We keep hearing the same thing from body shops and furniture restorers: for a door edge or a stone chip, their full-size gun is too big and wastes paint. I'd like us to make a small hand-held spray gun for touch-up work with thinned paint, primer and lacquer. Painters buy by tip size, and this is the 0.8 mm class. It should carry at least 120 ml, show how much is left, and spray nearly all of it. They want to set air, paint and spray width at the gun without tools, from a round spot to a fan about 100 mm wide at 150 mm, upright or flat.

It has to get into door shuts, so at most 300 mm tall and 75 mm wide when held level, and under 400 g empty. A full pull shouldn't take more than 25 N, and an 80 N tug on the trigger mustn't break anything. Air must start before the paint and stop after it, or it spits. Customers run 2 to 3.5 bar from small compressors that deliver about 150 l/min, so it must run at 2 bar on that. Shut, it has to hold 10 bar, because someone will forget the regulator. It must snap into the European 7.2 mm couplers they already have (10 mm nose, 12 mm collar). They'll wash it with thinner after every colour, so whatever touches paint has to bear that and come apart.

Plan on 60,000 a year at a factory cost of no more than 18 euros. We have lathes, mills, presses and moulding machines, and the usual suppliers nearby for castings, forgings, extrusions, tube, sheet work, springs, rubber, grinding, heat treatment, plating and painting.

**Design reasoning**

**Where the paint sits**

The first choice is the cup's place. Hung below, it needs suction to lift the paint, and the dip tube and corners keep some back. For 120 ml jobs that is a real loss. Above the nozzle, the paint falls in by itself, so I put it there. I lean the cup back 32 degrees; with the nose tipped down by that much toward a flat panel, the cup stands upright.

With room for the lid, the 75 mm width would allow a cup 64 mm inside, but 120 ml is then only 37 mm deep. Held level and half full, the paint would stand 19 + 32 x tan 32 = 39 mm up one side and wet the lid. I take about 53 mm inside and some 71 mm of depth, which gives 136 ml to the brim.

A spun aluminium cup hides the level and costs more. Natural polypropylene shows it, bears thinner and moulds in one shot round a threaded brass insert. The lid is polypropylene too, with a vent plug that lets air follow the paint.

**One trigger, air first**

Air and paint each need a valve. Putting the air valve on the needle's axis saves a bore, but its 36 mm of depth would come on top of a body that is already 64 mm from head to rear face. I put it below, with its own stem. The trigger pivots 15 mm above the needle and 34.5 mm above the stem.

The trigger crosses 0.5 mm of play, then pushes the stem. A drive pin meanwhile crosses a 0.75 mm gap to the needle's collar. At the stem that gap is 0.75 x 34.5/15 = 1.7 mm, so the poppet is 1.2 mm open before paint moves. That is about 11 mm² of opening, set by the room round the stem, against 6.4 mm² of outlets in the air cap. On release the needle seats first. The needle lifts 2.2 mm, until its tail meets the floor of the fluid knob; screwing the knob in cuts the lift to zero, and a lock ring holds it.

At full pull the needle spring gives 12.4 N, its packing drags an estimated 2.6 N, the valve spring gives 13.5 N and 3.5 bar on the stem 1.8 N. With the finger 50 mm below the pivot, that is (15 x 15 + 15.3 x 34.5)/50 = 15 N, plus seal friction.

The 80 N tug is harder. It puts 80 x 50/15 = 267 N on the drive pin, which has a 2.7 mm cross hole for the needle. Taken as a load at mid-span, 133 N x 11 mm over a section modulus of 1.7 mm³ is about 850 MPa. Soft stainless would bend, so this pin is 420 stainless hardened to 50 HRC, which yields at about 1,350 MPa. The pivot pin sees little and stays plain headed steel. The trigger is 1.5 mm DC01 sheet, blanked, formed, pierced and chromed.

**Keeping paint, centre air and fan air apart**

The nozzle is 303 stainless with a 0.8 mm bore. It tightens metal to metal on a 60 degree cone in the body, so no rubber lies between paint and air. The 304 needle, ground, closes on another 60 degree cone, with a tapered pin ahead of it to meter the paint. Behind the paint chamber a PTFE cone grips the needle, and a spring of about 10 N takes up its wear. Set in sealant, the packing screw and the cup connector couldn't be taken out to wash. So the screw's head closes on a 60 degree cone, as the nozzle does, and the connector on an aluminium ring, the same as the air valve's.

Air leaves the cap through a ring gap round the nozzle tip, two 1.3 mm horn jets that flatten the spray, and four 0.6 mm holes: 2.6 + 2.7 + 1.1 = 6.4 mm². With an estimated 1 bar left at the cap from 2 bar at the inlet, that passes 0.2 x 6.4 x 2 x 0.75 = 1.9 l/s, or 115 l/min.

Centre and fan air reach the head by two 4 mm drillings. A moulded HDPE distributor separates them; the nozzle's flange crushes its 0.3 mm bead by 0.2 mm, which takes up moulding scatter. A coned spindle with a side knob closes the fan air. Slackening the cap ring lets the cap turn, which lays the fan flat. A throttle in the foot of the grip sets all the air.

**A body full of holes**

The body carries everything. In zinc, even 20 cm³ of it would weigh 78 g more than in aluminium and break the 400 g limit. A forging is sounder than a casting, but every port must then be cut from solid. At 60,000 a year and 18 euros I choose A380 pressure die casting, with cored ports and with the hook, finger spur and grip ribs cast in.

The die parts in the middle plane and has four slides: head and air valve, fluid knob, cup port, and foot of the grip. Sides get 2 degrees of draft, core pins 1 degree. Nozzle thread, both cone seats, packing bore and ring thread are turned in one set-up, so that needle and cap share an axis. The passages are straight, for drills. One opens under the air valve and is shut by a pressed-in plug. Red lacquer goes on last, with the threads, the cone seats and the faces under the aluminium rings masked.

The inlet thread is M11 x 1, which leaves about 1.6 mm of wall under the grip's grooves. A 1/4 inch pipe thread, 13.2 mm across, would leave about 0.5 mm.

Knobs, housings and the cup connector are turned from brass bar and plated; the hose plug is nickelled free-cutting steel. The fan knob is die-cast zinc, because its socket has flats. O-rings, E-clips, the M3 knob screw, the gaskets of air valve and cup connector and the paint strainer are bought.

**Putting it together**

The body is washed, its cross drilling plugged, and the casting leak-tested. The cup connector goes in dry on its ring, inlet and built-up throttle with sealant, then the valve spring, air valve and fan valve. Packing spring, cone and screw go in dry from the front. The trigger is hung on its pins. Distributor, nozzle and cap follow. The needle then enters from behind, through the drive pin, followed by its spring and knob. Strainer, cup, lid and vent plug finish it.

**Check against the brief**

- Tip 0.8 mm: met.
- At least 120 ml, level visible: met, 136 ml to the brim. With the gun held level, 120 ml stands against the lid, so the lid's seal is to be tested.
- Spraying nearly all of it: to be tested.
- Settings without tools: met, three knobs.
- Spot to 100 mm fan: to be tested. Upright or flat: met.
- 300 x 75 mm: met, about 266 mm tall and 64 mm over the lid's ribs.
- Under 400 g: met, 361 g by adding up the pieces.
- Pull up to 25 N: met, about 15 N plus seal friction, or 20 N with the finger at the top of the trigger, 38 mm below the pivot. To reach 25 N, the valve stem's O-ring would have to drag 5 x 38/34.5 = 5.5 N, more than so small a ring does.
- 80 N tug: not shown yet. Pulled at the trigger's tip, 65 mm below the pivot, the drive pin sees 850 x 65/50 = 1,105 MPa, and the edge of its cross hole adds to that. This peak must be worked out, and the pin thickened if it is too high; the whole trigger is to be tested.
- Air first and last: met, 1.2 mm of valve opening before the needle moves.
- 150 l/min at 2 bar: about 115 l/min by estimate, to be tested. With 1.6 bar left at the cap it would be 150, so the loss up to there must be worked out. Near 3.5 bar the throttle must be closed somewhat for a small compressor.
- 10 bar shut: at the inlet thread the wall sees 1 MPa x 5.5/1.6 = 3.4 MPa, which is little against A380's yield of about 160 MPa. Porosity is the risk, so to be tested.
- 7.2 mm coupler: met, the plug has the profile. With a plain shank of 9.9 mm, a coupler with a sleeve over about 23 mm would meet the throttle knob, whose end lies 11.6 mm down the plug from the foot of the grip. The shank is 18.9 mm, so even a coupler that takes in 21.8 mm of the plug, all that the shorter one would offer, stops 34.6 - 21.8 = 12.8 mm down. The hose gets a lever 9 mm longer on the thin inlet wall, so a side pull on it is to be tested.
- Washing with thinner: met in the paint path, which bears it, and cup, strainer, nozzle and needle come out. The cup connector and the packing have no sealant, so they unscrew too, with a spanner and a screwdriver. Paint can creep into the connector's thread as far as its ring, so a thorough wash means taking it out, and then a new ring, because the crushed one keeps its set. That both seal, and that the connector stays tight when the cup is taken off, is to be tested. The four NBR O-rings seal air only, so the whole gun must not be soaked. The red lacquer gets splashed too; its type is still to be chosen, and must bear thinner.
- 18 euros: not costed, so open until every piece and the assembly are priced. The cast body, moulded cup, headed pivot pin and bought seals serve it.

Some weak spots stay open. The body is still over 9 mm thick in places, where 5 mm is usual, so pores are likely; porous castings are impregnated, and if many leak, the thick places must be cored out. Some core pins are slender and will wear. The inlet takes no 1/4 inch pipe fitting. The throttle's O-ring can be renewed only with the whole throttle, because its plunger is pressed on. The distributor's bead keeps its set, so a new nozzle should get a new distributor. At 2 bar the cap's estimated 1 bar is above the 0.7 bar limit for HVLP guns, so we can't sell it as one.

design.py (build123d, millimetres) builds the pieces and their assembly, and ends with product, the parts list, where each made piece names the folder of its shop programs. Its other words: bodies: what moves as one, the first standing still; joins: how the copies of a body hold; joints: a tree, each at 0 in the pose drawn; after: joints that move first; holds_by: the pair that keeps a setting, or hand, or load; lifted: off the floor for this move; stops: copies that meet at the end of a range; loops: pins that close a linkage; followers: pushed along until they touch; springs: their two ends; order: each copy with the way it comes from, and how far; show: about six seconds of the product at work; stands: false if it is held, hung or bolted down; along: threaded on before the wire is fixed; in_place: wound, tied or threaded where it sits; yearly: how many are made in a year; spec: the ratings, loads, sizes and flows of such a product; lead: screwed in along its way. Part 1 of 2:

FILE: design.py
"""Mini gravity-feed spray gun. Sizes are in the gun's own frame: x along the needle toward the nozzle, z up to the cup, y to its left."""
from collections import namedtuple
from functools import cache
from math import asin, atan, cos, degrees, hypot, radians, sin, tan

from build123d import *


Step = namedtuple("Step", "d length edge pitch to flutes hexagon", defaults=(0, 0, 0, 0, 0))  # one turned diameter; edge: its chamfers; to: a cone's far diameter
Bore = namedtuple("Bore", "tool d depth pitch", defaults=(0,))  # one cut of a hole: drill, flat, spot (a 60 degree cone), ream, tap, bore, or seal (bored, with a lead-in)
POINT, CONE = tan(radians(31)) / 2, tan(radians(60)) / 2  # length of a drill's point and of a 60 degree seat, for each mm of diameter
FLUTE = 0.35  # depth of the straight ribs of knobs and rings
DRAFT, CORE_DRAFT = 2, 1
LEAD_IN, LEAD_IN_LENGTH = 0.35, 1  # the slope that takes an O-ring into its bore


def thread(d, pitch, length):
    return Step(d, length, 0.6 * pitch, pitch)


def hexagon(flats, length):
    return Step(flats / cos(radians(30)), length, 0.04 * flats, hexagon=flats)


def tapped(d, pitch, depth, drilled, tool="drill"):
    return [Bore(tool, round((d - pitch) * 20) / 20, drilled), Bore("tap", d, depth, pitch)]


def reamed(d, depth, drilled, tool="drill"):
    return [Bore(tool, d - 0.2, drilled), Bore("ream", d, depth)]


def height(steps):
    return sum(step.length for step in steps)


def tip_depth(bore):
    return bore.depth + bore.d * {"drill": POINT, "spot": CONE}.get(bore.tool, 0)


def core(d, depth, start=0):
    """A die's core pin as (diameter, depth): d across at start, and drafted from there."""
    return [(d, start), (d - 2 * (depth - start) * tan(radians(CORE_DRAFT)), depth)]


def leaning(x, z, angle, y=0):
    """A face at (x, y, z) that looks up, turned toward the nozzle by angle."""
    return Plane((x, y, z), x_dir=(cos(radians(angle)), 0, -sin(radians(angle))), z_dir=(sin(radians(angle)), 0, cos(radians(angle))))


def left(x, y, z):
    """A face at (x, y, z) that looks to the gun's left."""
    return Plane((x, y, z), x_dir=(1, 0, 0), z_dir=(0, 1, 0))


# Body
HALF, EDGE = 8.5, 1.2  # half the thickness over the flat sides, and the radius round them
SWEEP_FROM, SWEEP_TO, SWEEP = -5, -30, 4.5  # behind the grip's axis the sides curve in toward the tail
HEAD_D, HEAD_BACK_D, HEAD_BACK, COLLAR_X = 24, 22.5, -7, 30.8
HEAD = [Step(22.7, 1.5), thread(HEAD_D, 1, 4.7)]  # gasket groove and ring thread
HEAD_X = COLLAR_X + height(HEAD)
RECESS_D, RECESS = 20, 3.5  # for the distributor
CHEEK_FROM, CHEEK_TO = 9, 28  # the flat sides sweep out to the head's diameter
PIVOT_X, PIVOT_Z, PIVOT_HALF = 1.5, 15, 10
WINDOW_FRONT, WINDOW_BACK, WINDOW_LOW, WINDOW_HIGH = 6, -6.7, -3.9, 4.5
VALVE_X, VALVE_Z, KNOB_X = -4.4, -19.5, -27.2
FAN_X, FAN_Y, FAN_Z = -14.3, 13, -9.3
CRESCENT_R, CRESCENT_SWEEP, CRESCENT_WIDTH = 10, 24, 2.2  # a recess in the left side cores out the metal behind the fan valve
THROTTLE_X, FOOT_Z = -23.2, -102.5
GRIP_ANGLE, GRIP_R, GRIP_BACK, INLET_X, INLET_Z = 11.5, 8.8, 7.7, -38.4, -107.3
CUP_ANGLE, CUP_X, CUP_BOSS, CUP_BOSS_D = 32, 25.8, 27.7, 13
FEED_ANGLE, FEED_BACK = 30, 2.2  # the drilling from the inlet across to the throttle
LINK_ANGLE, LINK_X, LINK_Y, LINK_Z = 27.5, -7.6, -4, -26.8
PORT_D, PORT_R, PORT_ANGLE, PEG_R = 4, 7.6, 21.5, 8  # the two air ports and the peg hole in the head
FRAME = [(9, 5, 2), (4, 12.5, 3), (-6.8, 12.5, 1.6), (-6.8, 5.2, 5.5), (-26.8, 5.2, 2), (-29, -12.7, 2), (-44.2, -12.5, 2), (-43.8, -23.5, 1.6), (-26, -27, 5),
         (-37.8, -104, 0), (-25.2, -104, 0), (-11.6, -55.5, 1.6), (-19.4, -53.5, 1.5), (-15.3, -28.2, 3), (-4, -27, 2), (-4, -10.6, 1.3), (3, -10.6, 6), (9, -6.5, 1.6)]  # x, z, radius
HOOK = [(2, 9, 0), (2, 17, 0), (-8.5, 23.2, 12), (-17.4, 22.5, 1.5), (-20.2, 12, 1.1), (-17.5, 11.2, 1.1), (-15.8, 18, 3), (-6.3, 18.3, 6), (-6.3, 9, 0)]
HOOK_HALF = 3.8
THROAT = [(-25.1, -42, 11.5, 7.7, 8.8), (-24.3, -37.5, 6, 7.7, 8.8), (-24.6, -33, -6, 7.7, 8.8), (-26.5, -28.8, -22, 7.2, 8.8), (-29.9, -25.8, -39, 6.3, 8.7), (-34, -24, -55, 5.1, 8.25),
          (-38, -23.1, -68, 4, 7.7), (-41.5, -22.9, -76, 3.1, 7), (-44.3, -23.1, -82, 2.4, 6.2)]  # x, z, lean, half depth, half width
TAIL_TIP = [(-46.2, -23.2, -86, 2, 5.5), (-47.5, -23.2, -90, 1.6, 4.5), (-48.3, -23.2, -90, 1.1, 3.1), (-48.7, -23.2, -90, 0.6, 1.7), (-48.85, -23.2, -90, 0.1, 0.3)]  # rounds the tail off
SPUR = [(-23.5, -43, 0), (-19, -43, 0), (-17.8, -50.4, 4), (3, -54.5, 0), (3, -56.3, 0), (-11.8, -58.2, 3), (-16, -66, 0), (-23.5, -66, 0)]
SPUR_TIP, SPUR_SHOULDER = 1.5, -4  # seen from above, the spur is rounded between these
FRONTS = [[(-106, 11, 10.5), (-56, 15, 2.3)], [(-56, 7, 4), (-26, 5.4, 5.8)]]  # the grip's crowned fronts, below and above the spur: z, ahead of the inlet's axis, rise
RIBS, RIB_TOP, RIB_PITCH, RIB_GAP, RIB_DEPTH, RIB_FRONT, RIB_DRAFT, SPINE = 7, -42.6, 8.15, 2.1, 0.6, 2.6, 2, 5

GRIP = leaning(INLET_X, INLET_Z, GRIP_ANGLE)
HEAD_FACE = leaning(HEAD_X, 0, 90)
VALVE_FACE = leaning(VALVE_X, VALVE_Z, 90)
KNOB_FACE = leaning(KNOB_X, 0, -90)
FAN_FACE = left(FAN_X, FAN_Y, FAN_Z)
PIVOT_FACE = left(PIVOT_X, PIVOT_HALF, PIVOT_Z)
THROTTLE_FACE = leaning(THROTTLE_X, FOOT_Z + 0.3, 180)
INLET_FACE = leaning(INLET_X, INLET_Z, 180 + GRIP_ANGLE)
FEED_FACE = leaning(INLET_X - FEED_BACK, INLET_Z, 180 + FEED_ANGLE)
CUP_FACE = leaning(CUP_X, 0, -CUP_ANGLE).offset(CUP_BOSS)
LINK_FACE = leaning(LINK_X, LINK_Z, 180 - LINK_ANGLE, LINK_Y)
PAINT_FACE = leaning(CUP_X - 2.8, 0, -CUP_ANGLE).offset(CUP_BOSS - 1.5)
PEG_FACE = leaning(HEAD_X - RECESS, PEG_R, 90)
CENTRE_PORT, HORN_PORT = (leaning(HEAD_X - RECESS, -PORT_R * cos(radians(PORT_ANGLE)), 90, side * PORT_R * sin(radians(PORT_ANGLE))) for side in (-1, 1))

ROD_D, ROD_HOLE = 2.54, 2.7  # needle and valve stem, and their passage
SEAL_D, SEAL_LENGTH = 4.1, 1.5  # the pocket of the 2.5 x 1 O-ring on the valve stem
NOZZLE_SEAT = 9.6  # mouth of the cone on which the nozzle is tightened, metal on metal, between paint and air
PACKING_SEAT = 6.9  # mouth of the cone on which the packing screw is tightened in the same way
PAINT_DEPTH, PACKING_DEPTH, VALVE_DEPTH, FAN_DEPTH, FAN_SEAT, THROTTLE_DEPTH, THROTTLE_SEAT = 18.5, 29.2, 36, 11.5, 4.5, 57, 6.5
SPOT_FACE = 7  # the room that is cleared over each port
HEAD_BORES = [Bore("flat", RECESS_D, RECESS), *tapped(8, 0.75, 15, PAINT_DEPTH, "flat"), *tapped(6, 0.75, 25, PACKING_DEPTH, "flat"), Bore("drill", 2.8, 32), Bore("spot", NOZZLE_SEAT, RECESS), Bore("spot", PACKING_SEAT, PAINT_DEPTH)]
PORTS = {
    "air valve": (VALVE_FACE, [Bore("flat", 14.5, 0), *tapped(10, 1, 9, 12.2), Bore("drill", 8.5, 12.9), *reamed(8.3, 17, VALVE_DEPTH, "flat")]),  # two drill points lead the O-ring in, for one long slope
    "centre air": (CENTRE_PORT, [Bore("drill", PORT_D, 47.6)]),
    "horn air": (HORN_PORT, [Bore("drill", PORT_D, 44.7)]),
    "fluid knob": (KNOB_FACE, [Bore("flat", 11, 0), *tapped(8, 0.75, 12, 21.5)]),
    "fan valve": (FAN_FACE, [Bore("flat", 16, 0), *tapped(10, 1, 8.5, 10.1, "flat"), Bore("flat", 7.6, FAN_DEPTH), Bore("drill", FAN_SEAT, 17.5)]),
    "pivot": (PIVOT_FACE, reamed(4.5, 2 * PIVOT_HALF + 0.6, 2 * PIVOT_HALF + 0.8)),
    "throttle": (THROTTLE_FACE, [Bore("flat", 14.5, 0), *tapped(11, 1, 15, THROTTLE_DEPTH, "flat"), Bore("drill", THROTTLE_SEAT, 80.5)]),
    "inlet": (INLET_FACE, [Bore("flat", 17, 0), *tapped(11, 1, 12, 13.6, "flat")]),
    "feed": (FEED_FACE, [Bore("flat", 5.5, 34)]),
    "cup": (CUP_FACE, [Bore("flat", 14, 0), *tapped(10, 1, 13, 14.5, "flat")]),
    "paint": (PAINT_FACE, [Bore("drill", 3.5, 23.5)]),
    "link": (LINK_FACE, [Bore("flat", 6.5, 0), *reamed(4.5, 4, 21.3)]),
}
# Two core pins of the die reach beyond what is drilled, and stay as hollows: up the backstrap from the inlet, and under the cup boss, where the distributor's peg sits
BACK_CORE = [(-38.3, -109, 9.4), (-35, -66, 2)]  # x, z, diameter
PEG_CORE = core(3, 11.4)

# Cap and nozzle
RING_X, RING_LIP = 30, 1.2
CAP_RING = [Step(26.6, 1.2, 0.3), Step(27.4, 8, 0.4, flutes=42), Step(26.4, 1.8, 1)]
CAP_RING_BORES = [Bore("bore", 20.7, 13), *tapped(HEAD_D, 1, 8.2, height(CAP_RING) - RING_LIP, "bore"), Bore("seal", 24.3, 2.4)]
RETAINER_WIRE, RETAINER_SWEEP = 0.6, 340  # an open ring ahead of the cap ring, which keeps cap and washer in it
AIR_CAP = [Step(22.6, 1.5, 0.2), Step(20.5, 2), Step(20.5 - RETAINER_WIRE, 0.7), Step(20.5, 7.5, 0.1)]
CAP_SEAT, CAP_FACE, HORN_WIDTH, HORN_FEED_R, JET_ANGLE = 15, 6.7, 5, 8.5, 30
CAP_BORES = [Bore("drill", 13, 3), Bore("drill", 2.7, CAP_FACE + 0.3)]
CAP_CONE = [(CAP_SEAT, 0), (CAP_SEAT - 2, 1)]  # diameter, height
HORN_INSIDE = [(16.2, height(AIR_CAP)), (10.4, CAP_FACE)]
CAP_HOLES = [  # horn feeds, horn jets, and the small holes that keep the face clean
    *[(Plane((0, side * HORN_FEED_R, 0), z_dir=(0, 0, -1)), [Bore("drill", 1.6, 9.2)]) for side in (-1, 1)],
    *[(Plane((0, side * 6.8, 9.5), z_dir=(0, -side * cos(radians(JET_ANGLE)), sin(radians(JET_ANGLE)))), [Bore("drill", 1.3, 1.9)]) for side in (-1, 1)],
    *[(Plane((0, y, CAP_FACE)), [Bore("drill", 0.6, 3)]) for y in (-3.6, -2.4, 2.4, 3.6)],
]
NOZZLE_SHANK = [thread(8, 0.75, 7.4), Step(6.9, 1.2), Step(8, (NOZZLE_SEAT - 8) * CONE, to=NOZZLE_SEAT), Step(NOZZLE_SEAT, 2.5)]
NOZZLE_FLANGE = [Step(CAP_SEAT, 1.8), Step(CAP_SEAT, 0.7, to=CAP_SEAT - 1.4)]
NOZZLE_HEXAGON = hexagon(8, 2.5)._replace(edge=0)
NOZZLE = [*NOZZLE_SHANK, *NOZZLE_FLANGE, NOZZLE_HEXAGON, Step(6.6, 2.3, to=2), Step(2, 1.3)]
ORIFICE, NOZZLE_HOLES, NOZZLE_HOLE_R = 0.8, 6, 5.75
NOZZLE_BORES = [Bore("drill", 4.2, 16.3), Bore("spot", 4, 16.5)]  # paint way and needle seat
NOZZLE_AIR = [Plane(place).offset(height(NOZZLE_SHANK + NOZZLE_FLANGE)) for place in PolarLocations(NOZZLE_HOLE_R, NOZZLE_HOLES, 30)]
NOZZLE_AIR_BORE = Bore("drill", 1.3, 3)
NOZZLE_TIP = [Bore("drill", ORIFICE, 2.5)]
GATE_FLAT = 9.1  # a flat on the distributor's rim keeps its gate scar clear of the body
DISTRIBUTOR_D, DISC, PEG_D = RECESS_D - 0.2, NOZZLE_SHANK[-1].length - 0.1, 2.7
BEAD_R, BEAD_ROOT, BEAD_CREST, BEAD = 7, 0.5, 0.2, 0.3  # the seated nozzle's flange crushes this bead, which seals centre air from horn air

# Needle, packing and fluid knob
PACKING_CONE = [Step(5.1, 1.2), Step(5.1, 2.1 * CONE, to=3)]  # its spring, on the dry side, wedges it into the screw and onto the needle
PACKING_CONE_BORES = [*reamed(2.5, 3.6, 4.4), Bore("drill", ROD_HOLE, 2.2)]  # only the lip grips
PACKING_SCREW, SLOT = [thread(6, 0.75, 3.2), Step(4.9, 1.2), Step(6, (PACKING_SEAT - 6) * CONE, to=PACKING_SEAT), Step(PACKING_SEAT, 1.8)], 1  # its head shuts the floor of the paint chamber, without sealant
PACKING_SCREW_BORES = [Bore("drill", 3.3, 9), Bore("spot", 4.5, 0)]
NEEDLE_POINT = [Step(ROD_D, 4, to=1.3), Step(1.3, 0.55 * CONE, to=0.75), Step(0.75, 1.8, to=0.3)]  # taper, seat cone, and the pin that meters and clears the orifice
NEEDLE = [Step(3, 27.6, 0.2), Step(2.62, 7), Step(ROD_D, 37.6), *NEEDLE_POINT]  # the tail stands out of the body, to be drawn by
COLLAR = [Step(5.2, 2, 0.3), Step(6.8, 5, 0.3)]  # pressed against the shoulder of the tail, which takes the pull
COLLAR_BORES = reamed(2.6, 7.5, 8.5)
FLUID_KNOB = [thread(8, 0.75, 17.4), Step(6.9, 1.3), Step(12, 7.8, 0.4, flutes=30)]
FLUID_KNOB_BORES = [Bore("flat", 3.5, 17)]  # the needle's stop
LOCK_RING = [Step(10.3, 3.6, 0.3), Step(12, 4.2, 0.4, flutes=30)]
LOCK_RING_BORES = tapped(8, 0.75, 10, 11.5)
LIFT = 2.2  # of the needle

# Trigger
SHEET, ARM_HALF, END_PLAY = 1.5, 11.8, 0.25
WEB = [(-13.5, 17.3, ARM_HALF, 4), (-19.5, 17, 11.5, 4.4), (-26, 16.4, 10.6, 5), (-32, 16, 9.7, 5.5), (-38, 16.2, 9, 5.5), (-43, 17.2, 8.4, 5.3), (-47, 19.2, 7.9, 5), (-50, 21.8, 7.5, 4.8), (-53, 25.2, 7.1, 4.6)]  # z, front, half width, corner
TRIGGER_SIDE = [(-3.9, 20, 4.6), (5.4, 20, 4.6), (13.3, -2.8, 2), (12.5, -7, 3), (13.2, -14, 0.6), (30, -14, 0), (30, -41, 0), (19, -50.3, 0.6), (11.5, -45, 8), (9.2, -26, 30), (4.2, -5.4, 0.8), (-1, -5, 4)]  # x, z, radius
PIN_D, DRIVE_D = 4.4, 4.5
DRIVE_X = WINDOW_FRONT - DRIVE_D / 2
PIN_HOLE, DRIVE_SLOT = 4.7, 6
CLIP_GROOVE = Step(3.2, 0.65)  # DIN 6799 3.2
PIVOT_PIN = [Step(PIN_D, 2, 0.3), CLIP_GROOVE, Step(PIN_D, 2 * (ARM_HALF + END_PLAY)), Step(7, 1.5, 0.4)]
CLIP_PLAY = 0.5  # of the drive pin's two clips, on each side of the trigger's left arm
DRIVE_HALF = 15
DRIVE_PIN = [Step(DRIVE_D, DRIVE_HALF + ARM_HALF - SHEET - CLIP_PLAY - CLIP_GROOVE.length, 0.2), CLIP_GROOVE, Step(DRIVE_D, SHEET + 2 * CLIP_PLAY), CLIP_GROOVE,
             Step(DRIVE_D, DRIVE_HALF - ARM_HALF - CLIP_PLAY - CLIP_GROOVE.length, 0.2)]  # hardened: the whole pull bends it at its cross hole
PIN_CROSS = leaning(DRIVE_D / 2, DRIVE_HALF, 90)

# Air valve
VALVE_HOUSING = [Step(8.2, 1, 0.2), Step(6.7, 1.4), Step(8.2, 1.2, 0.2), Step(7.2, 5.4), thread(10, 1, 5.6), Step(8.7, 1.5), Step(10, 0.9), hexagon(12, 4)]  # the step under the hexagon centres the gasket
VALVE_SEAT, GLAND_DEPTH, VALVE_PORT = 4.5, 8.4, 3
VALVE_CROSS = leaning(VALVE_HOUSING[3].d / 2, 6.5, 90)
VALVE_SEAT_BORES = [Bore("drill", VALVE_SEAT, 8.2)]
VALVE_GLAND_BORES = [*tapped(6, 0.75, 7.2, GLAND_DEPTH, "flat"), Bore("flat", SEAL_D, GLAND_DEPTH - 0.1 + SEAL_LENGTH), Bore("drill", ROD_HOLE, 13)]
GLAND = [Step(5.1, 2.3, 0.2), thread(6, 0.75, 4.8), Step(4.9, 1.2), hexagon(8, 2.5)]
GLAND_BORES = [Bore("drill", ROD_HOLE, 12)]
POPPET = [Step(3, 7.3, to=3.4), Step(4.9, 3, to=5.1), Step(6.8, 1.5), Step(6.8, 1.5, to=3.8)]  # its tail stops it before the spring is solid
POPPET_BORES = [Bore("flat", 2.6, 4.5)]
STEM = [Step(2.7, 4.5, 0.2), Step(ROD_D, 34.5), Step(ROD_D, 0.5, to=1.2)]  # the thick end is knurled, and bites into the poppet; the tip stands clear of the released trigger, so that the poppet seats

# Fan valve
FAN_HOUSING = [thread(10, 1, 5.5), Step(8.7, 1.5), hexagon(11, 4)]
FAN_THREAD_BORES = tapped(6, 0.75, 6.5, 12)
FAN_SEAL_BORES = [Bore("seal", 6.8, 6.6)]
FAN_SPINDLE = [Step(3, 1, to=5), Step(5, 0.6), CLIP_GROOVE, Step(5, 1.25), thread(6, 0.75, 5.3), Step(5, 1.2), Step(6.7, 0.9, 0.1), Step(5.2, 1.4), Step(6.7, 6.8, 0.1)]
FAN_SPINDLE_BORES = tapped(3, 0.5, 5, 5.8)
FLATS, FLATS_LENGTH, FAN_OPEN = 5.5, 2.8, 1.2
FAN_KNOB_D, FAN_KNOB_HEIGHT, FAN_SOCKET = 12, 4.6, 2.6

# Throttle and inlet
THROTTLE_NUT = [thread(11, 1, 12), Step(9.7, 1.5), hexagon(12, 4.8)]
THROTTLE_NUT_BORES = [*tapped(7, 1, 11.2, 12.7), Bore("spot", 6, 12.8), *reamed(5.3, 19, 20)]  # the cone leads the O-ring in
THROTTLE_SCREW = [Step(4.02, 10, 0.3), Step(4.5, 1), CLIP_GROOVE, Step(5.2, 3.3, 0.1), Step(3.7, 1.4), Step(5.2, 6.6, 0.1), thread(7, 1, 12.7), Step(5.7, 2), Step(11.5, 6.5, 0.6, flutes=24)]  # its nose is knurled into the plunger
THROTTLE_TRAVEL = 3
PLUNGER_POINT, PLUNGER_BORES = Step(3.5, 2, to=7.5), reamed(4, 10.5, 11.2)
INLET = [thread(11, 1, 9), Step(9.7, 1.5), hexagon(14, 3.8), Step(12, 18.9), Step(12, 1.2, to=9.5), Step(9.5, 2.3), Step(9.5, 1.2, to=12), Step(12, 1.2), Step(12, 1, to=10), Step(10, 5, 0.4)]  # European 7.2 mm plug, the 1/4 inch size; its long shank keeps the coupler below the throttle knob
INLET_BORES = [Bore("drill", 7.2, 48)]
LINK_PLUG, PLUG_DOME = [Step(4.54, 2.2, 0.3), Step(6.2, 0.4)], 1.4  # shuts the drilling from the air valve to the head

# Cup
CONNECTOR = [Step(8.8, 2.9, 0.2), thread(10, 1, 10), Step(8.7, 1.5), Step(10, 0.9), Step(12, 8, 0.3), hexagon(14, 4.2), Step(12.7, 1.5), thread(14, 1, 6), Step(12.6, 2)]  # its nose fills the port, so that little paint stays there; the step under the shoulder centres a gasket like the air valve's
CONNECTOR_BORES = [Bore("flat", 9.6, 2.2), Bore("drill", 8, 17.2), Bore("drill", 6, 38)]
NECK_D, NECK_HEIGHT, CONE_Z, CUP_LOW_D, CUP_D, CUP_HEIGHT, WALL, BLEND = 21.6, 12, 22, 52, 55.4, 84.2, 1.3, 2
LID_D, LID_HEIGHT, LID_RIBS, LID_CROWN = 61.6, 14, 16, 2
LID_PITCH, RIDGE, THREAD_Z, RIM_GAP = 3, 0.9, 77.5, 0.8
WELL_D, WELL_DEPTH, VENT_D, VENT_OFFSET = 9, 6.5, 1.2, 2.5  # the lid's drip well; its drain hole lies out of line with the plug's spout
FILTER_D, FILTER_LENGTH, FILTER_RIM, FILTER_FLANGE = 7, 14, 9.4, 2.2  # the gasket holds its rim down in the connector
CUP_GASKET, NECK_GAP = (13.04, 8, 1), 0.3  # outside, bore, thickness: it sticks in the insert, and the cup is tightened on it, clear of the hexagon
INSERT = [Step(17, 4), Step(16, 2), Step(17, 5.4, 0.3)]  # knurled, and moulded into the neck
INSERT_BORES = [*tapped(14, 1, 8.6, height(CONNECTOR[6:]) + CUP_GASKET[2] - NECK_GAP, "flat"), Bore("drill", 8, 13)]
NECK_DEPTH = height(INSERT)
CUP_OUTSIDE = [(NECK_D - 0.3, 0), (NECK_D, NECK_HEIGHT, BLEND), (CUP_LOW_D, CONE_Z, BLEND), (CUP_D, THREAD_Z - 3), (CUP_D, CUP_HEIGHT)]

CUP_INSIDE = [(8, NECK_DEPTH), (8.6, NECK_DEPTH + WALL), (NECK_D - 1, NECK_HEIGHT + 1.3, BLEND + WALL), (CUP_LOW_D - 2 * WALL, CONE_Z + 0.7, BLEND - WALL), (CUP_D - 2 * WALL + 0.2, CUP_HEIGHT)]
LID_BORE = CUP_D + 2 * RIDGE + 0.5
LID_SEAT, LID_TOP = LID_HEIGHT - WALL, LID_HEIGHT + LID_CROWN
LID_OUTSIDE = [(LID_D, 0), (LID_D - 0.5, LID_HEIGHT, BLEND), (CUP_D - 8, LID_HEIGHT), (20, LID_TOP)]
LIP_D = CUP_INSIDE[-1][0] + 0.04 + RIM_GAP / 2  # the thread draws this conical lip into the cup's mouth

LID_INSIDE = [(LID_BORE + 0.6, 0), (LID_BORE, LID_SEAT), (LIP_D, LID_SEAT), (LIP_D - 1.5, LID_SEAT - 3), (LIP_D - 3, LID_SEAT - 3), (LIP_D - 3.2, LID_SEAT), (CUP_D - 8, LID_SEAT), (20, LID_SEAT + LID_CROWN),
              (WELL_D + 2 * WALL, LID_SEAT + LID_CROWN), (WELL_D + 2 * WALL - 0.3, LID_TOP - WELL_DEPTH - WALL)]
WELL_TAPER = 0.04  # on the diameter: the plug wedges in it
VENT_GRIP, VENT_GAP = 4, 0.6  # the plug's length in the well, and room for a fingernail under its head
VENT_PLUG = [Step(WELL_D + 0.1 - WELL_TAPER * VENT_GRIP, VENT_GRIP + VENT_GAP, to=WELL_D + 0.1 + WELL_TAPER * VENT_GAP), Step(13, WALL)]
SPOUT_D, SPOUT_LENGTH = 3, 3  # it hangs into the well, so that what splashes in can't run out

# Flat seals: outside, bore, thickness
CAP_WASHER, VALVE_GASKET = (22.8, 20.6, 0.5), (12, 10.2, 1)

# Places along the axes
DISTRIBUTOR_X = HEAD_X - RECESS
NOZZLE_X = DISTRIBUTOR_X - height(NOZZLE_SHANK[:-1])
CAP_X = NOZZLE_X + height(NOZZLE_SHANK) + NOZZLE_FLANGE[0].length
SEAT_X = NOZZLE_X + NOZZLE_BORES[1].depth + (NOZZLE_BORES[1].d - NEEDLE[-1].d) * CONE
NEEDLE_X = SEAT_X - height(NEEDLE[:-1])
COLLAR_BACK = NEEDLE_X + NEEDLE[0].length
LEAD = DRIVE_X - DRIVE_D / 2 - COLLAR_BACK - height(COLLAR)  # the air valve opens while the drive pin crosses this gap
FLUID_KNOB_X = NEEDLE_X - LIFT + FLUID_KNOB_BORES[0].depth
PACKING_X = HEAD_X - PACKING_DEPTH
PACKING_SCREW_X = HEAD_X - PAINT_DEPTH - height(PACKING_SCREW[:-1])
PACKING_CONE_X = PACKING_SCREW_X - (PACKING_CONE[0].d - PACKING_SCREW_BORES[1].d) * CONE - PACKING_CONE[0].length
HOUSING_X = VALVE_X + VALVE_GASKET[2] - height(VALVE_HOUSING[:-1])
GLAND_X = HOUSING_X + height(VALVE_HOUSING) - height(GLAND[:-1])
POPPET_X = HOUSING_X - height(POPPET) + (VALVE_SEAT - POPPET[-1].to) / 2
STEM_X = POPPET_X + height(POPPET) - POPPET_BORES[0].depth
FAN_HOUSING_Y = FAN_Y - height(FAN_HOUSING[:2])
FAN_SPINDLE_Y = FAN_Y - FAN_DEPTH - (FAN_SEAT - FAN_SPINDLE[0].d) / 2 + FAN_OPEN
FAN_KNOB_Y = FAN_SPINDLE_Y + height(FAN_SPINDLE) - FAN_SOCKET
THROTTLE_NUT_IN = height(THROTTLE_NUT[:-1])
THROTTLE_SCREW_IN = THROTTLE_NUT_IN + height(THROTTLE_SCREW[:3])
PLUNGER_IN = THROTTLE_DEPTH + (THROTTLE_SEAT - PLUNGER_POINT.d) / 2 - THROTTLE_TRAVEL
PLUNGER = [PLUNGER_POINT, Step(PLUNGER_POINT.to, PLUNGER_IN - THROTTLE_SCREW_IN + THROTTLE_SCREW[0].length - PLUNGER_POINT.length, 0.3)]
CONNECTOR_TOP = VALVE_GASKET[2] + height(CONNECTOR[4:])
CUP_UP = VALVE_GASKET[2] + height(CONNECTOR[4:6]) + NECK_GAP
LID_UP = CUP_UP + CUP_HEIGHT + RIM_GAP - LID_SEAT

# Springs: wire, outside, active coils, free and fitted length
NEEDLE_SPRING = (0.7, 6.8, 7, 22, COLLAR_BACK + COLLAR[0].length - FLUID_KNOB_X)
VALVE_SPRING = (0.7, 6.8, 9, 24.5, POPPET_X + height(POPPET[:2]) - VALVE_X + VALVE_DEPTH)
PACKING_SPRING = (0.6, 4.8, 2, 5.1, PACKING_CONE_X - PACKING_X)

PITCH = 60.45
POSE = Pos(Z=44.3) * Rot(Y=PITCH)


def contour(steps):
    """The turned outline as (diameter, z), chamfered where a diameter stands over its neighbour."""
    points, z = [], 0
    for before, step, after in zip([Step(0, 0), *steps], steps, [*steps[1:], Step(0, 0)]):
        d, end = step.d, z + step.length
        rises = [max(d - other, 0) / 2 for other in (before.to or before.d, after.d)]
        start, stop = (rise if step.edge and rise < step.edge + 0.2 else min(rise, step.edge) for rise in rises)
        points += [(d - 2 * start, z), (d, z + start), (step.to or d, end - stop), ((step.to or d) - 2 * stop, end)]
        z = end
    return [p for p, q in zip(points, [None, *points]) if not q or abs(p[0] - q[0]) + abs(p[1] - q[1]) > 1e-6]


def spin(points, face=Plane.XY, mode=Mode.ADD):
    """Revolves an outline of (diameter, z) or (diameter, z, radius), closed along the axis, about the face's normal."""
    half = outline([(0, points[0][1], 0), *[(d / 2, z, sum(radius)) for d, z, *radius in points if d], (0, points[-1][1], 0)])
    revolve(face * half, Axis(face.origin, face.z_dir), mode=mode)


def turn(steps, face=Plane.XY):
    """A turned piece with its hexagon flats and straight ribs."""
    spin(contour(steps), face)
    for k, step in enumerate(steps):
        if step.flutes or step.hexagon:
            with BuildSketch(face.offset(height(steps[:k])), mode=Mode.PRIVATE) as cuts:
                with PolarLocations(step.hexagon / 2 + 1 if step.hexagon else step.d / 2, step.flutes or 6, 30):
                    Rectangle(2, step.d) if step.hexagon else RegularPolygon(FLUTE, 4)
            extrude(cuts.sketch, step.length, mode=Mode.SUBTRACT)


def drill(face, bores, above=0.1, mode=Mode.SUBTRACT):
    """A stepped hole into the face; threads are plain, at the major diameter."""
    for bore in bores:
        mouth = [(bore.d + 2 * LEAD_IN, 0), (bore.d, -LEAD_IN_LENGTH)] if bore.tool == "seal" else [(bore.d, above)]
        spin([*mouth, (bore.d, -bore.depth), (0, -tip_depth(bore))], face, mode)


def turned(steps, top=(), bottom=()):
    with BuildPart() as piece:
        turn(steps)
        drill(Plane.XY.offset(height(steps)), top)
        drill(Plane.XY.reverse(), bottom)
    return piece.part


def outline(corners, plane=Plane.XZ):
    """A face through (x, z, radius) corners."""
    with BuildSketch(plane, mode=Mode.PRIVATE) as shape:
        Polygon(*[corner[:2] for corner in corners], align=None)
        for x, z, radius in corners:
            if radius:
                fillet(shape.vertices().sort_by_distance((x, z, 0))[0], radius)
    return shape.sketch


def plate(corners, half, edge, within=None):
    """A side outline, drafted both ways from the parting, with rounded edges."""
    with BuildPart(mode=Mode.PRIVATE) as slab:
        extrude(outline(corners), half, both=True, taper=DRAFT)
        if within:
            add(within, mode=Mode.INTERSECT)
        sides = [edge for face in slab.faces() if abs(face.normal_at().Y) > 0.9 for edge in face.edges()]
        fillet([edge for edge in sides if sides.count(edge) == 1], edge)
    return slab.part


def oval(x, z, lean, deep, wide):
    """An elliptic section across the gun."""
    points = [(deep * cos(radians(a)), wide * sin(radians(a))) for a in range(0, 360, 30)]
    return leaning(x, z, lean) * Face(Wire([Edge.make_spline(points, periodic=True, parameters=list(range(13)))]))


def grip_x(z, ahead=0):
    return INLET_X + (z - INLET_Z) * tan(radians(GRIP_ANGLE)) + ahead


def grip_panel(top, bottom, ahead, radius):
    return outline([(-55, top, 0), (grip_x(top, ahead), top, radius), (grip_x(bottom, ahead), bottom, radius), (-55, bottom, 0)], Plane.XZ.offset(SPINE / 2))


def blend(part, first, second, radius):
    """Fills the corner in which the faces at two points meet."""
    one, other = (min(part.faces(), key=lambda face: face.distance_to(point)).edges() for point in (first, second))
    fillet([edge for edge in one if edge in other], radius)


@cache
def body_form():
    """The body's cast surface, without its cores."""
    with BuildPart() as sides:
        with BuildSketch(GRIP):
            with BuildLine():
                Polyline((SWEEP_FROM, HALF), (70, HALF), (70, 0), (SWEEP_TO, 0), (SWEEP_TO, HALF - SWEEP))
                TangentArc((SWEEP_FROM, HALF), (SWEEP_TO, HALF - SWEEP), tangent=(-1, 0))
            make_face()
            mirror(about=Plane.XZ)
        extrude(amount=140, both=True)
    with BuildPart() as grooves:  # round the seven pads on each side of the grip
        extrude(grip_panel(RIB_TOP + RIB_GAP / 2, RIB_TOP - RIBS * RIB_PITCH - RIB_GAP / 2, RIB_FRONT, 3.4), HALF, taper=-RIB_DRAFT)
        for k in range(RIBS):
            extrude(grip_panel(RIB_TOP - k * RIB_PITCH - RIB_GAP / 2, RIB_TOP - (k + 1) * RIB_PITCH + RIB_GAP / 2, RIB_FRONT - RIB_GAP, 1), HALF, taper=RIB_DRAFT, mode=Mode.SUBTRACT)
        with BuildSketch(GRIP):
            Ellipse(GRIP_BACK - RIB_DEPTH, HALF - RIB_DEPTH)
            Rectangle(HALF, 2 * (HALF - RIB_DEPTH), align=(Align.MIN, Align.CENTER))
        extrude(amount=80, mode=Mode.SUBTRACT)
        mirror(about=Plane.XZ)
    with BuildPart() as head:
        spin([(HEAD_BACK_D, HEAD_BACK), (HEAD_D, COLLAR_X)], leaning(0, 0, 90))
        with BuildSketch():
            with BuildLine():
                Polyline((CHEEK_FROM, HALF), (-10, HALF), (-10, 15), (CHEEK_TO + 2, 15), (CHEEK_TO + 2, HEAD_D / 2 + 1))
                TangentArc((CHEEK_FROM, HALF), (CHEEK_TO + 2, HEAD_D / 2 + 1), tangent=(1, 0))
            make_face()
            mirror(about=Plane.XZ)
        extrude(amount=HEAD_D, both=True, mode=Mode.SUBTRACT)
        with Locations((-10, 0, 10)):
            Box(10, 30, 20, mode=Mode.SUBTRACT)
        spin([(CUP_BOSS_D, -CUP_BOSS + 4), (CUP_BOSS_D, 0.4), (0, 0.8)], CUP_FACE)
        blend(head, CUP_FACE.from_local_coords((CUP_BOSS_D / 2, 0, -2)), (CHEEK_TO, 0, HEAD_D / 2), 1)
    with BuildPart() as spur:
        extrude(outline(SPUR), HALF + 1, both=True, taper=DRAFT)
        with BuildSketch(), Locations((SPUR_SHOULDER, 0)):
            Ellipse(SPUR_TIP - SPUR_SHOULDER, HALF)
            Rectangle(30, 2 * HALF, align=(Align.MAX, Align.CENTER))
        extrude(amount=-70, mode=Mode.INTERSECT)
        rim = [edge for face in spur.faces() if abs(face.normal_at().Z) < 0.01 and face.center().X > SPUR[0][0] + 1 for edge in face.edges()]
        fillet([edge for edge in rim if rim.count(edge) == 1], 0.6)
    with BuildPart() as body:
        # Backstrap: straight up the grip, then round the throat into the tail
        loft([oval(*row) for row in [(grip_x(z), z, GRIP_ANGLE, GRIP_BACK, GRIP_R) for z in range(-106, -44, 4)] + THROAT + TAIL_TIP])
        for rows in FRONTS:
            loft([oval(grip_x(z, ahead), z, 0, rise, HALF + 0.1) for z, ahead, rise in rows])
        add(sides.part, mode=Mode.INTERSECT)
        add(plate(FRAME, HALF + 0.1, EDGE, sides.part))
        add(spur.part)
        for side in (-1, 1):  # the drafted foot
            split(bisect_by=Plane((0, 0, FOOT_Z), z_dir=(0, side * tan(radians(DRAFT)), 1)))
        add(grooves.part, mode=Mode.SUBTRACT)
        add(head.part)
        add(plate(HOOK, HOOK_HALF, 0.8))
        add(plate([(PIVOT_X + x, PIVOT_Z + z, 3.9) for x, z in ((-4.2, 4.2), (4.2, 4.2), (4.2, -9), (-4.2, -9))], PIVOT_HALF, 0.6))
        spin([(15.2, -7), (15.2, 0.4), (0, 0.8)], INLET_FACE)
        spin([(15, HALF - FAN_Y - 1), (14, 0.5)], FAN_FACE)
        blend(body, (FAN_X - 7.3, HALF + 2, FAN_Z), (FAN_X, HALF, VALVE_Z), 0.6)
        with BuildSketch(Plane.XZ):
            with Locations(((WINDOW_FRONT + WINDOW_BACK) / 2, (WINDOW_LOW + WINDOW_HIGH) / 2)):
                RectangleRounded(WINDOW_FRONT - WINDOW_BACK, WINDOW_HIGH - WINDOW_LOW, 0.8)
        extrude(amount=HALF + 2, both=True, taper=-DRAFT, mode=Mode.SUBTRACT)
        with BuildSketch(left(FAN_X, 0, FAN_Z)):
            with BuildLine() as arc:
                CenterArc((0, 0), CRESCENT_R, 180 - CRESCENT_SWEEP / 2, CRESCENT_SWEEP)
            SlotArc(arc.wire(), CRESCENT_WIDTH)
        extrude(amount=HALF + 1, taper=-DRAFT, mode=Mode.SUBTRACT)
    return body.part


def back_core():
    with BuildPart(mode=Mode.PRIVATE) as pin:
        for x, z, d in BACK_CORE:
            with BuildSketch(leaning(x, z, 0)):
                Circle(d / 2)
        loft()
    return pin.part


def make_body():
    with BuildPart() as passages:
        for face, bores in [(HEAD_FACE, HEAD_BORES), *PORTS.values()]:
            drill(face, bores, above=SPOT_FACE, mode=Mode.ADD)
        add(back_core())
        spin(PEG_CORE, PEG_FACE.reverse())
    with BuildPart() as body:
        add(body_form())
        turn(HEAD, HEAD_FACE.offset(-height(HEAD)))
        add(passages.part, mode=Mode.SUBTRACT)
    return body.part


def trigger_form(inset=0):
    """The room inside the trigger's outer skin, or inside its inner skin with inset = SHEET."""
    slopes = [(b[1] - a[1]) / (b[0] - a[0]) for a, b in zip([WEB[0], *WEB], [*WEB[1:], WEB[-1]])]
    sections = []
    for (z, front, half, corner), slope in zip(WEB, slopes):
        x, y = front - inset * (1 + slope**2) ** 0.5, half - inset
        sections.append(outline([(-10 - inset, -y, 0), (x, -y, corner - inset), (x, y, corner - inset), (-10 - inset, y, 0)], Plane.XY.offset(z)))
    with BuildPart(mode=Mode.PRIVATE) as form:
        loft(sections)
        extrude(sections[0], 40, dir=(0, 0, 1))
    return form.part


def make_trigger():
    with BuildPart() as trigger:
        extrude(outline(TRIGGER_SIDE), ARM_HALF + 1, both=True)
        add(trigger_form(), mode=Mode.INTERSECT)
        add(trigger_form(SHEET), mode=Mode.SUBTRACT)
        with BuildSketch(Plane.XZ):
            with Locations((PIVOT_X, PIVOT_Z)):
                Circle(PIN_HOLE / 2)
            with Locations((DRIVE_X, 0)):
                SlotOverall(DRIVE_SLOT, PIN_HOLE, rotation=90)
        extrude(amount=ARM_HALF + 1, both=True, mode=Mode.SUBTRACT)
    return trigger.part


def make_air_cap():
    with BuildPart() as cap:
        turn(AIR_CAP)
        drill(Plane.XY.reverse(), CAP_BORES)
        spin(CAP_CONE, mode=Mode.SUBTRACT)
        spin(HORN_INSIDE, mode=Mode.SUBTRACT)
        with BuildSketch(Plane.XY.offset(CAP_FACE)):
            with GridLocations(HORN_WIDTH + 10, 0, 2, 1):
                Rectangle(10, 24)
        extrude(amount=10, mode=Mode.SUBTRACT)
        for face, bores in CAP_HOLES:
            drill(face, bores, above=0.2)
    return cap.part

def make_cap_ring():
    return turned(CAP_RING, bottom=CAP_RING_BORES)


def make_cap_retainer():
    with BuildPart() as ring:
        with BuildSketch(Plane.XZ), Locations((AIR_CAP[1].d / 2, 0)):
            Circle(RETAINER_WIRE / 2)
        revolve(axis=Axis.Z, revolution_arc=RETAINER_SWEEP)
    return ring.part

def make_nozzle():
    with BuildPart() as nozzle:
        add(turned(NOZZLE, NOZZLE_TIP, NOZZLE_BORES))
        for face in NOZZLE_AIR:
            drill(face, [NOZZLE_AIR_BORE])
    return nozzle.part


def sector(inner, outer, start, sweep):
    with BuildSketch(mode=Mode.PRIVATE) as shape:
        Circle(outer)
        Circle(inner, mode=Mode.SUBTRACT)
        Polygon((0, 0), *[(20 * cos(radians(a)), 20 * sin(radians(a))) for a in (start, start + sweep)], align=None, mode=Mode.INTERSECT)
    return shape.sketch


def centre_pocket():
    return extrude(sector(NOZZLE_SEAT / 2 - 1, DISTRIBUTOR_D / 2 - 0.9, -PORT_ANGLE - 42, 55), 1.6, dir=(0, 0, 1), mode=Mode.PRIVATE)


def make_distributor():
    """Leads the centre air in to the nozzle's holes and the horn air out round its flange; +x points to the ports."""
    with BuildPart() as disc:
        turn([Step(DISTRIBUTOR_D, DISC)])
        with BuildSketch(Plane.XZ), Locations((BEAD_R, DISC)):
            Polygon((-BEAD_ROOT / 2, 0), (BEAD_ROOT / 2, 0), (BEAD_CREST / 2, BEAD), (-BEAD_CREST / 2, BEAD), align=None)
        revolve(axis=Axis.Z)
        with Locations((-PEG_R, 0)):
            Cylinder(PEG_D / 2, 4)
        Hole(NOZZLE_SEAT / 2 + 0.05)
        with BuildSketch(Plane.XY.offset(DISC)):
            Circle(NOZZLE_HOLE_R + 0.75)
        extrude(amount=-1.4, mode=Mode.SUBTRACT)
        add(centre_pocket(), mode=Mode.SUBTRACT)
        extrude(sector(CAP_SEAT / 2, 12, PORT_ANGLE - 14, 28), DISC, dir=(0, 0, 1), mode=Mode.SUBTRACT)
        split(bisect_by=Plane.XZ.offset(-GATE_FLAT))
    return disc.part


def make_packing_cone():
    return turned(PACKING_CONE, bottom=PACKING_CONE_BORES)


def make_packing_screw():
    with BuildPart() as screw:
        add(turned(PACKING_SCREW, bottom=PACKING_SCREW_BORES))
        with Locations((0, 0, height(PACKING_SCREW))):
            Box(8, SLOT, 2 * SLOT, mode=Mode.SUBTRACT)
    return screw.part


def make_link_plug():
    with BuildPart() as plug:
        turn(LINK_PLUG)
        with BuildSketch(Plane.XZ), Locations((0, height(LINK_PLUG))):
            Ellipse(LINK_PLUG[-1].d / 2, PLUG_DOME)
            Rectangle(LINK_PLUG[-1].d, 2 * PLUG_DOME, align=Align.MIN, mode=Mode.INTERSECT)
        revolve(axis=Axis.Z)
    return plug.part


def make_needle():
    return turned(NEEDLE)


def make_needle_collar():
    return turned(COLLAR, bottom=COLLAR_BORES)


def make_fluid_knob():
    return turned(FLUID_KNOB, bottom=FLUID_KNOB_BORES)


def make_lock_ring():
    return turned(LOCK_RING, bottom=LOCK_RING_BORES)


def make_pivot_pin():
    return turned(PIVOT_PIN)


def make_drive_pin():
    with BuildPart() as pin:
        turn(DRIVE_PIN)
        with Locations(PIN_CROSS):
            Hole(ROD_HOLE / 2)
    return pin.part


def make_valve_housing():
    with BuildPart() as housing:
        add(turned(VALVE_HOUSING, VALVE_GLAND_BORES, VALVE_SEAT_BORES))
        with Locations(VALVE_CROSS):
            Hole(VALVE_PORT / 2)
    return housing.part


def make_gland():
    return turned(GLAND, bottom=GLAND_BORES)


def make_poppet():
    return turned(POPPET, POPPET_BORES)


def make_valve_stem():
    return turned(STEM)


def make_fan_housing():
    return turned(FAN_HOUSING, FAN_SEAL_BORES, FAN_THREAD_BORES)


def make_fan_spindle():
    with BuildPart() as spindle:
        add(turned(FAN_SPINDLE, FAN_SPINDLE_BORES))
        with Locations((0, 0, height(FAN_SPINDLE))), GridLocations(FLATS + 2, 0, 2, 1):
            Box(2, 8, 2 * FLATS_LENGTH, mode=Mode.SUBTRACT)
    return spindle.part


def fan_socket():
    with BuildPart(mode=Mode.PRIVATE) as socket:
        with BuildSketch():
            Circle(FAN_SPINDLE[-1].d / 2 + 0.1)
            Rectangle(FLATS + 0.2, 8, mode=Mode.INTERSECT)
        extrude(amount=FAN_SOCKET)
    return socket.part


def make_fan_knob():
    with BuildPart() as knob:
        with BuildSketch():
            Circle(FAN_KNOB_D / 2)
            with PolarLocations(FAN_KNOB_D / 2 + 0.4, 12, 15):
                Circle(0.9, mode=Mode.SUBTRACT)
        extrude(amount=FAN_KNOB_HEIGHT, taper=3)
        add(fan_socket(), mode=Mode.SUBTRACT)
        with Locations((0, 0, FAN_KNOB_HEIGHT)):
            CounterSinkHole(1.7, 3.36, counter_sink_angle=90)
    return knob.part


def make_throttle_nut():
    return turned(THROTTLE_NUT, THROTTLE_NUT_BORES)


def make_throttle_screw():
    return turned(THROTTLE_SCREW)


def make_plunger():
    return turned(PLUNGER, PLUNGER_BORES)


def make_inlet_plug():
    return turned(INLET, bottom=INLET_BORES)


def make_cup_connector():
    return turned(CONNECTOR, CONNECTOR_BORES)


def ridge(root, crest, z):
    """One turn of the lid's moulded thread, from the wall at diameter root out or in to crest."""
    sunk = 0.3 if crest > root else -0.3
    section = outline([(root / 2 - sunk, z - 1, 0), (crest / 2, z - 0.3, 0), (crest / 2, z + 0.3, 0), (root / 2 - sunk, z + 1, 0)])
    return sweep(section, Edge.make_helix(LID_PITCH, LID_PITCH, root / 2, (0, 0, z)), is_frenet=True, mode=Mode.PRIVATE)


def make_cup_insert():
    return turned(INSERT, bottom=INSERT_BORES)


def make_cup():
    with BuildPart() as cup:
        spin(CUP_OUTSIDE)
        add(ridge(CUP_D, CUP_D + 2 * RIDGE, THREAD_Z))
        spin(CUP_INSIDE, mode=Mode.SUBTRACT)
        spin(contour(INSERT), mode=Mode.SUBTRACT)
    return cup.part


def make_lid():
    with BuildPart() as lid:
        spin(LID_OUTSIDE)
        with PolarLocations(LID_D / 2 - 0.3, LID_RIBS):
            Cone(1.6, 1.3, 10, align=(Align.CENTER, Align.CENTER, Align.MIN))
        spin(LID_INSIDE, mode=Mode.SUBTRACT)
        add(ridge(LID_BORE + 0.2, LID_BORE + 0.2 - 2 * RIDGE, THREAD_Z - 0.95 + CUP_UP - LID_UP))
        spin([(WELL_D - WELL_TAPER * WELL_DEPTH, -WELL_DEPTH), (WELL_D, 0)], Plane.XY.offset(LID_TOP), Mode.SUBTRACT)
        with Locations((VENT_OFFSET, 0, LID_TOP)):
            Hole(VENT_D / 2)
    return lid.part


def make_vent_plug():
    with BuildPart() as plug:
        turn(VENT_PLUG)
        under_head = Plane.XY.offset(VENT_PLUG[0].length)
        spin([(WELL_D - 2, -VENT_PLUG[0].length), (WELL_D - 2.2, 0)], under_head, Mode.SUBTRACT)
        spin([(SPOUT_D - 0.2, -SPOUT_LENGTH), (SPOUT_D, 0)], under_head)
        Hole(VENT_D / 2)
    return plug.part


def make_washer(outside, bore, thickness):
    return turned([Step(outside, thickness)], [Bore("flat", bore, thickness)])


def make_spring(wire, outside, coils, free, fitted):
    return make_washer(outside, outside - 2 * wire, fitted)


def make_filter():
    with BuildPart() as strainer:  # the frame of the bought strainer, without the mesh over its four windows
        turn([Step(FILTER_D, FILTER_LENGTH), Step(FILTER_RIM, FILTER_FLANGE)])
        drill(Plane.XY.offset(FILTER_LENGTH + FILTER_FLANGE), [Bore("flat", FILTER_D - 1.6, FILTER_LENGTH)])
        with Locations((0, 0, FILTER_LENGTH / 2)), PolarLocations(FILTER_D / 2, 4):
            Box(4, 2.8, FILTER_LENGTH - 3, mode=Mode.SUBTRACT)
    return strainer.part


def make_o_ring(bore, cord):
    return Torus((bore + cord) / 2, cord / 2)


def make_e_clip():
    with BuildPart() as clip:
        with BuildSketch():
            Circle(3.5)
            Circle(CLIP_GROOVE.d / 2, mode=Mode.SUBTRACT)
            Polygon((0, 1.35), (1, 1.35), (4, 2), (4, -2), (1, -1.35), (0, -1.35), align=None, mode=Mode.SUBTRACT)
        extrude(amount=0.6)
    return clip.part


def make_knob_screw():
    with BuildPart() as screw:
        spin([(2.2, -6), (3, -5.6), (3, -1.86), (6.72, 0)])
        with BuildSketch():
            RegularPolygon(1, 6, major_radius=False)
        extrude(amount=-1.2, mode=Mode.SUBTRACT)
    return screw.part


def on(face, up=0):
    return POSE * face.offset(up).location


def ahead(x, z=0):
    return on(leaning(x, z, 90))


def fan(y):
    return on(FAN_FACE, y - FAN_Y)


if __name__ == "__main__":
    clip = make_e_clip()
    assembly = Compound(children=[
        POSE * make_body(),  # Body-1
        on(LINK_FACE, -LINK_PLUG[0].length) * make_link_plug(),  # Link plug-1
        ahead(COLLAR_X + HEAD[0].length / 2) * make_o_ring(22, 1),  # Cap gasket-1
        ahead(DISTRIBUTOR_X) * make_distributor(),  # Distributor-1
        ahead(NOZZLE_X) * make_nozzle(),  # Nozzle-1
        ahead(CAP_X) * make_air_cap(),  # Air cap-1
        ahead(CAP_X + AIR_CAP[0].length) * make_washer(*CAP_WASHER),  # Cap washer-1
        ahead(RING_X) * make_cap_ring(),  # Cap ring-1
        ahead(CAP_X + height(AIR_CAP[:2]) + AIR_CAP[2].length / 2) * make_cap_retainer(),  # Cap retainer-1
        ahead(PACKING_X) * make_spring(*PACKING_SPRING),  # Packing spring-1
        ahead(PACKING_CONE_X) * make_packing_cone(),  # Packing cone-1
        ahead(PACKING_SCREW_X) * make_packing_screw(),  # Packing screw-1
        ahead(NEEDLE_X) * make_needle(),  # Needle-1
        ahead(COLLAR_BACK) * make_needle_collar(),  # Needle collar-1
        ahead(FLUID_KNOB_X) * make_spring(*NEEDLE_SPRING),  # Needle spring-1
        on(KNOB_FACE, KNOB_X - FLUID_KNOB_X) * make_fluid_knob(),  # Fluid knob-1
        on(KNOB_FACE) * make_lock_ring(),  # Lock ring-1
        POSE * make_trigger(),  # Trigger-1
        on(left(PIVOT_X, ARM_HALF + END_PLAY, PIVOT_Z), -height(PIVOT_PIN[:3])) * make_pivot_pin(),  # Pivot pin-1
        on(left(PIVOT_X, -ARM_HALF - END_PLAY - 0.62, PIVOT_Z)) * clip,  # E-clip-1
        on(left(DRIVE_X, -DRIVE_HALF, 0)) * make_drive_pin(),  # Drive pin-1
        on(left(DRIVE_X, -DRIVE_HALF, 0), DRIVE_PIN[0].length + 0.02) * clip,  # E-clip-2
        on(left(DRIVE_X, -DRIVE_HALF, 0), height(DRIVE_PIN[:3]) + 0.02) * clip,  # E-clip-3
        on(VALVE_FACE) * make_washer(*VALVE_GASKET),  # Valve gasket-1
        ahead(HOUSING_X, VALVE_Z) * make_valve_housing(),  # Valve housing-1
        ahead(HOUSING_X + 1.7, VALVE_Z) * make_o_ring(6.5, 1),  # Valve O-ring-1
        ahead(GLAND_X - SEAL_LENGTH / 2, VALVE_Z) * make_o_ring(2.5, 1),  # Packing-1
        ahead(GLAND_X, VALVE_Z) * make_gland(),  # Gland-1
        ahead(STEM_X, VALVE_Z) * make_valve_stem(),  # Valve stem-1
        ahead(POPPET_X, VALVE_Z) * make_poppet(),  # Poppet-1
        on(VALVE_FACE, -VALVE_DEPTH) * make_spring(*VALVE_SPRING),  # Valve spring-1
        fan(FAN_HOUSING_Y) * make_fan_housing(),  # Fan housing-1
        fan(FAN_SPINDLE_Y) * make_fan_spindle(),  # Fan spindle-1
        fan(FAN_SPINDLE_Y + height(FAN_SPINDLE[:2]) + 0.05) * clip,  # E-clip-4
        fan(FAN_SPINDLE_Y + height(FAN_SPINDLE[:7]) + 0.7) * make_o_ring(5, 1),  # Fan O-ring-1

        fan(FAN_KNOB_Y) * make_fan_knob(),  # Fan knob-1
        fan(FAN_KNOB_Y + FAN_KNOB_HEIGHT) * make_knob_screw(),  # Knob screw-1
        on(THROTTLE_FACE, -THROTTLE_NUT_IN) * make_throttle_nut(),  # Throttle nut-1
        on(THROTTLE_FACE, -THROTTLE_SCREW_IN) * make_throttle_screw(),  # Throttle screw-1
        on(THROTTLE_FACE, -THROTTLE_NUT_IN - 0.6) * clip,  # E-clip-5
        on(THROTTLE_FACE, height(THROTTLE_SCREW[:4]) + 0.7 - THROTTLE_SCREW_IN) * make_o_ring(3.5, 1),  # Throttle O-ring-1

        on(THROTTLE_FACE, -PLUNGER_IN) * make_plunger(),  # Plunger-1
        on(INLET_FACE, -height(INLET[:2])) * make_inlet_plug(),  # Inlet plug-1
        on(CUP_FACE) * make_washer(*VALVE_GASKET),  # Valve gasket-2
        on(CUP_FACE, VALVE_GASKET[2] - height(CONNECTOR[:4])) * make_cup_connector(),  # Cup connector-1
        on(CUP_FACE, CONNECTOR_TOP - CONNECTOR_BORES[0].depth - FILTER_LENGTH) * make_filter(),  # Filter-1
        on(CUP_FACE, CONNECTOR_TOP) * make_washer(*CUP_GASKET),  # Cup gasket-1
        on(CUP_FACE, CUP_UP) * make_cup_insert(),  # Cup insert-1
        on(CUP_FACE, CUP_UP) * make_cup(),  # Cup-1
        on(CUP_FACE, LID_UP) * make_lid(),  # Lid-1
        on(CUP_FACE, LID_UP + LID_TOP - VENT_GRIP) * make_vent_plug(),  # Vent plug-1
    ])


def at(x, z=0, y=0):
    return list((POSE * Pos(x, y, z)).position)


def way(x, y, z):
    return list((Rot(Y=PITCH) * Pos(x, y, z)).position)


def threads(steps, top=(), bottom=()):
    """The threads of a turned piece, in its own coordinates."""
    spans = [(True, step.d, step.pitch, height(steps[:k]), height(steps[: k + 1])) for k, step in enumerate(steps) if step.pitch]
    spans += [(False, bore.d, bore.pitch, z, z + sense * bore.depth) for z, sense, bores in ((height(steps), -1, top), (0, 1, bottom)) for bore in bores if bore.pitch]
    return [{"male": male, "d": d, "pitch": pitch, "from": [0, 0, a], "to": [0, 0, b]} for male, d, pitch, a, b in spans]


def made(name, material, finish, threads=(), **more):
    return {name: {"folder": name.lower().replace(" ", "_"), "material": material, "finish": finish, "threads": list(threads), **more}}


def put(names, direction, travel):
    return {"put": names.split(", "), "from": way(*direction), "travel": travel}


def screw(name, face, pitch, travel, holds_by, **more):
    """A piece that is screwed in (negative) or out along the face's normal, over travel in mm."""
    return {"name": name, "type": "screw", "on": "frame", "moves": name, "at": list(on(face).position), "axis": way(*face.z_dir), "pitch": pitch,
            "range": [360 * mm / pitch for mm in travel], "holds_by": holds_by, **more}
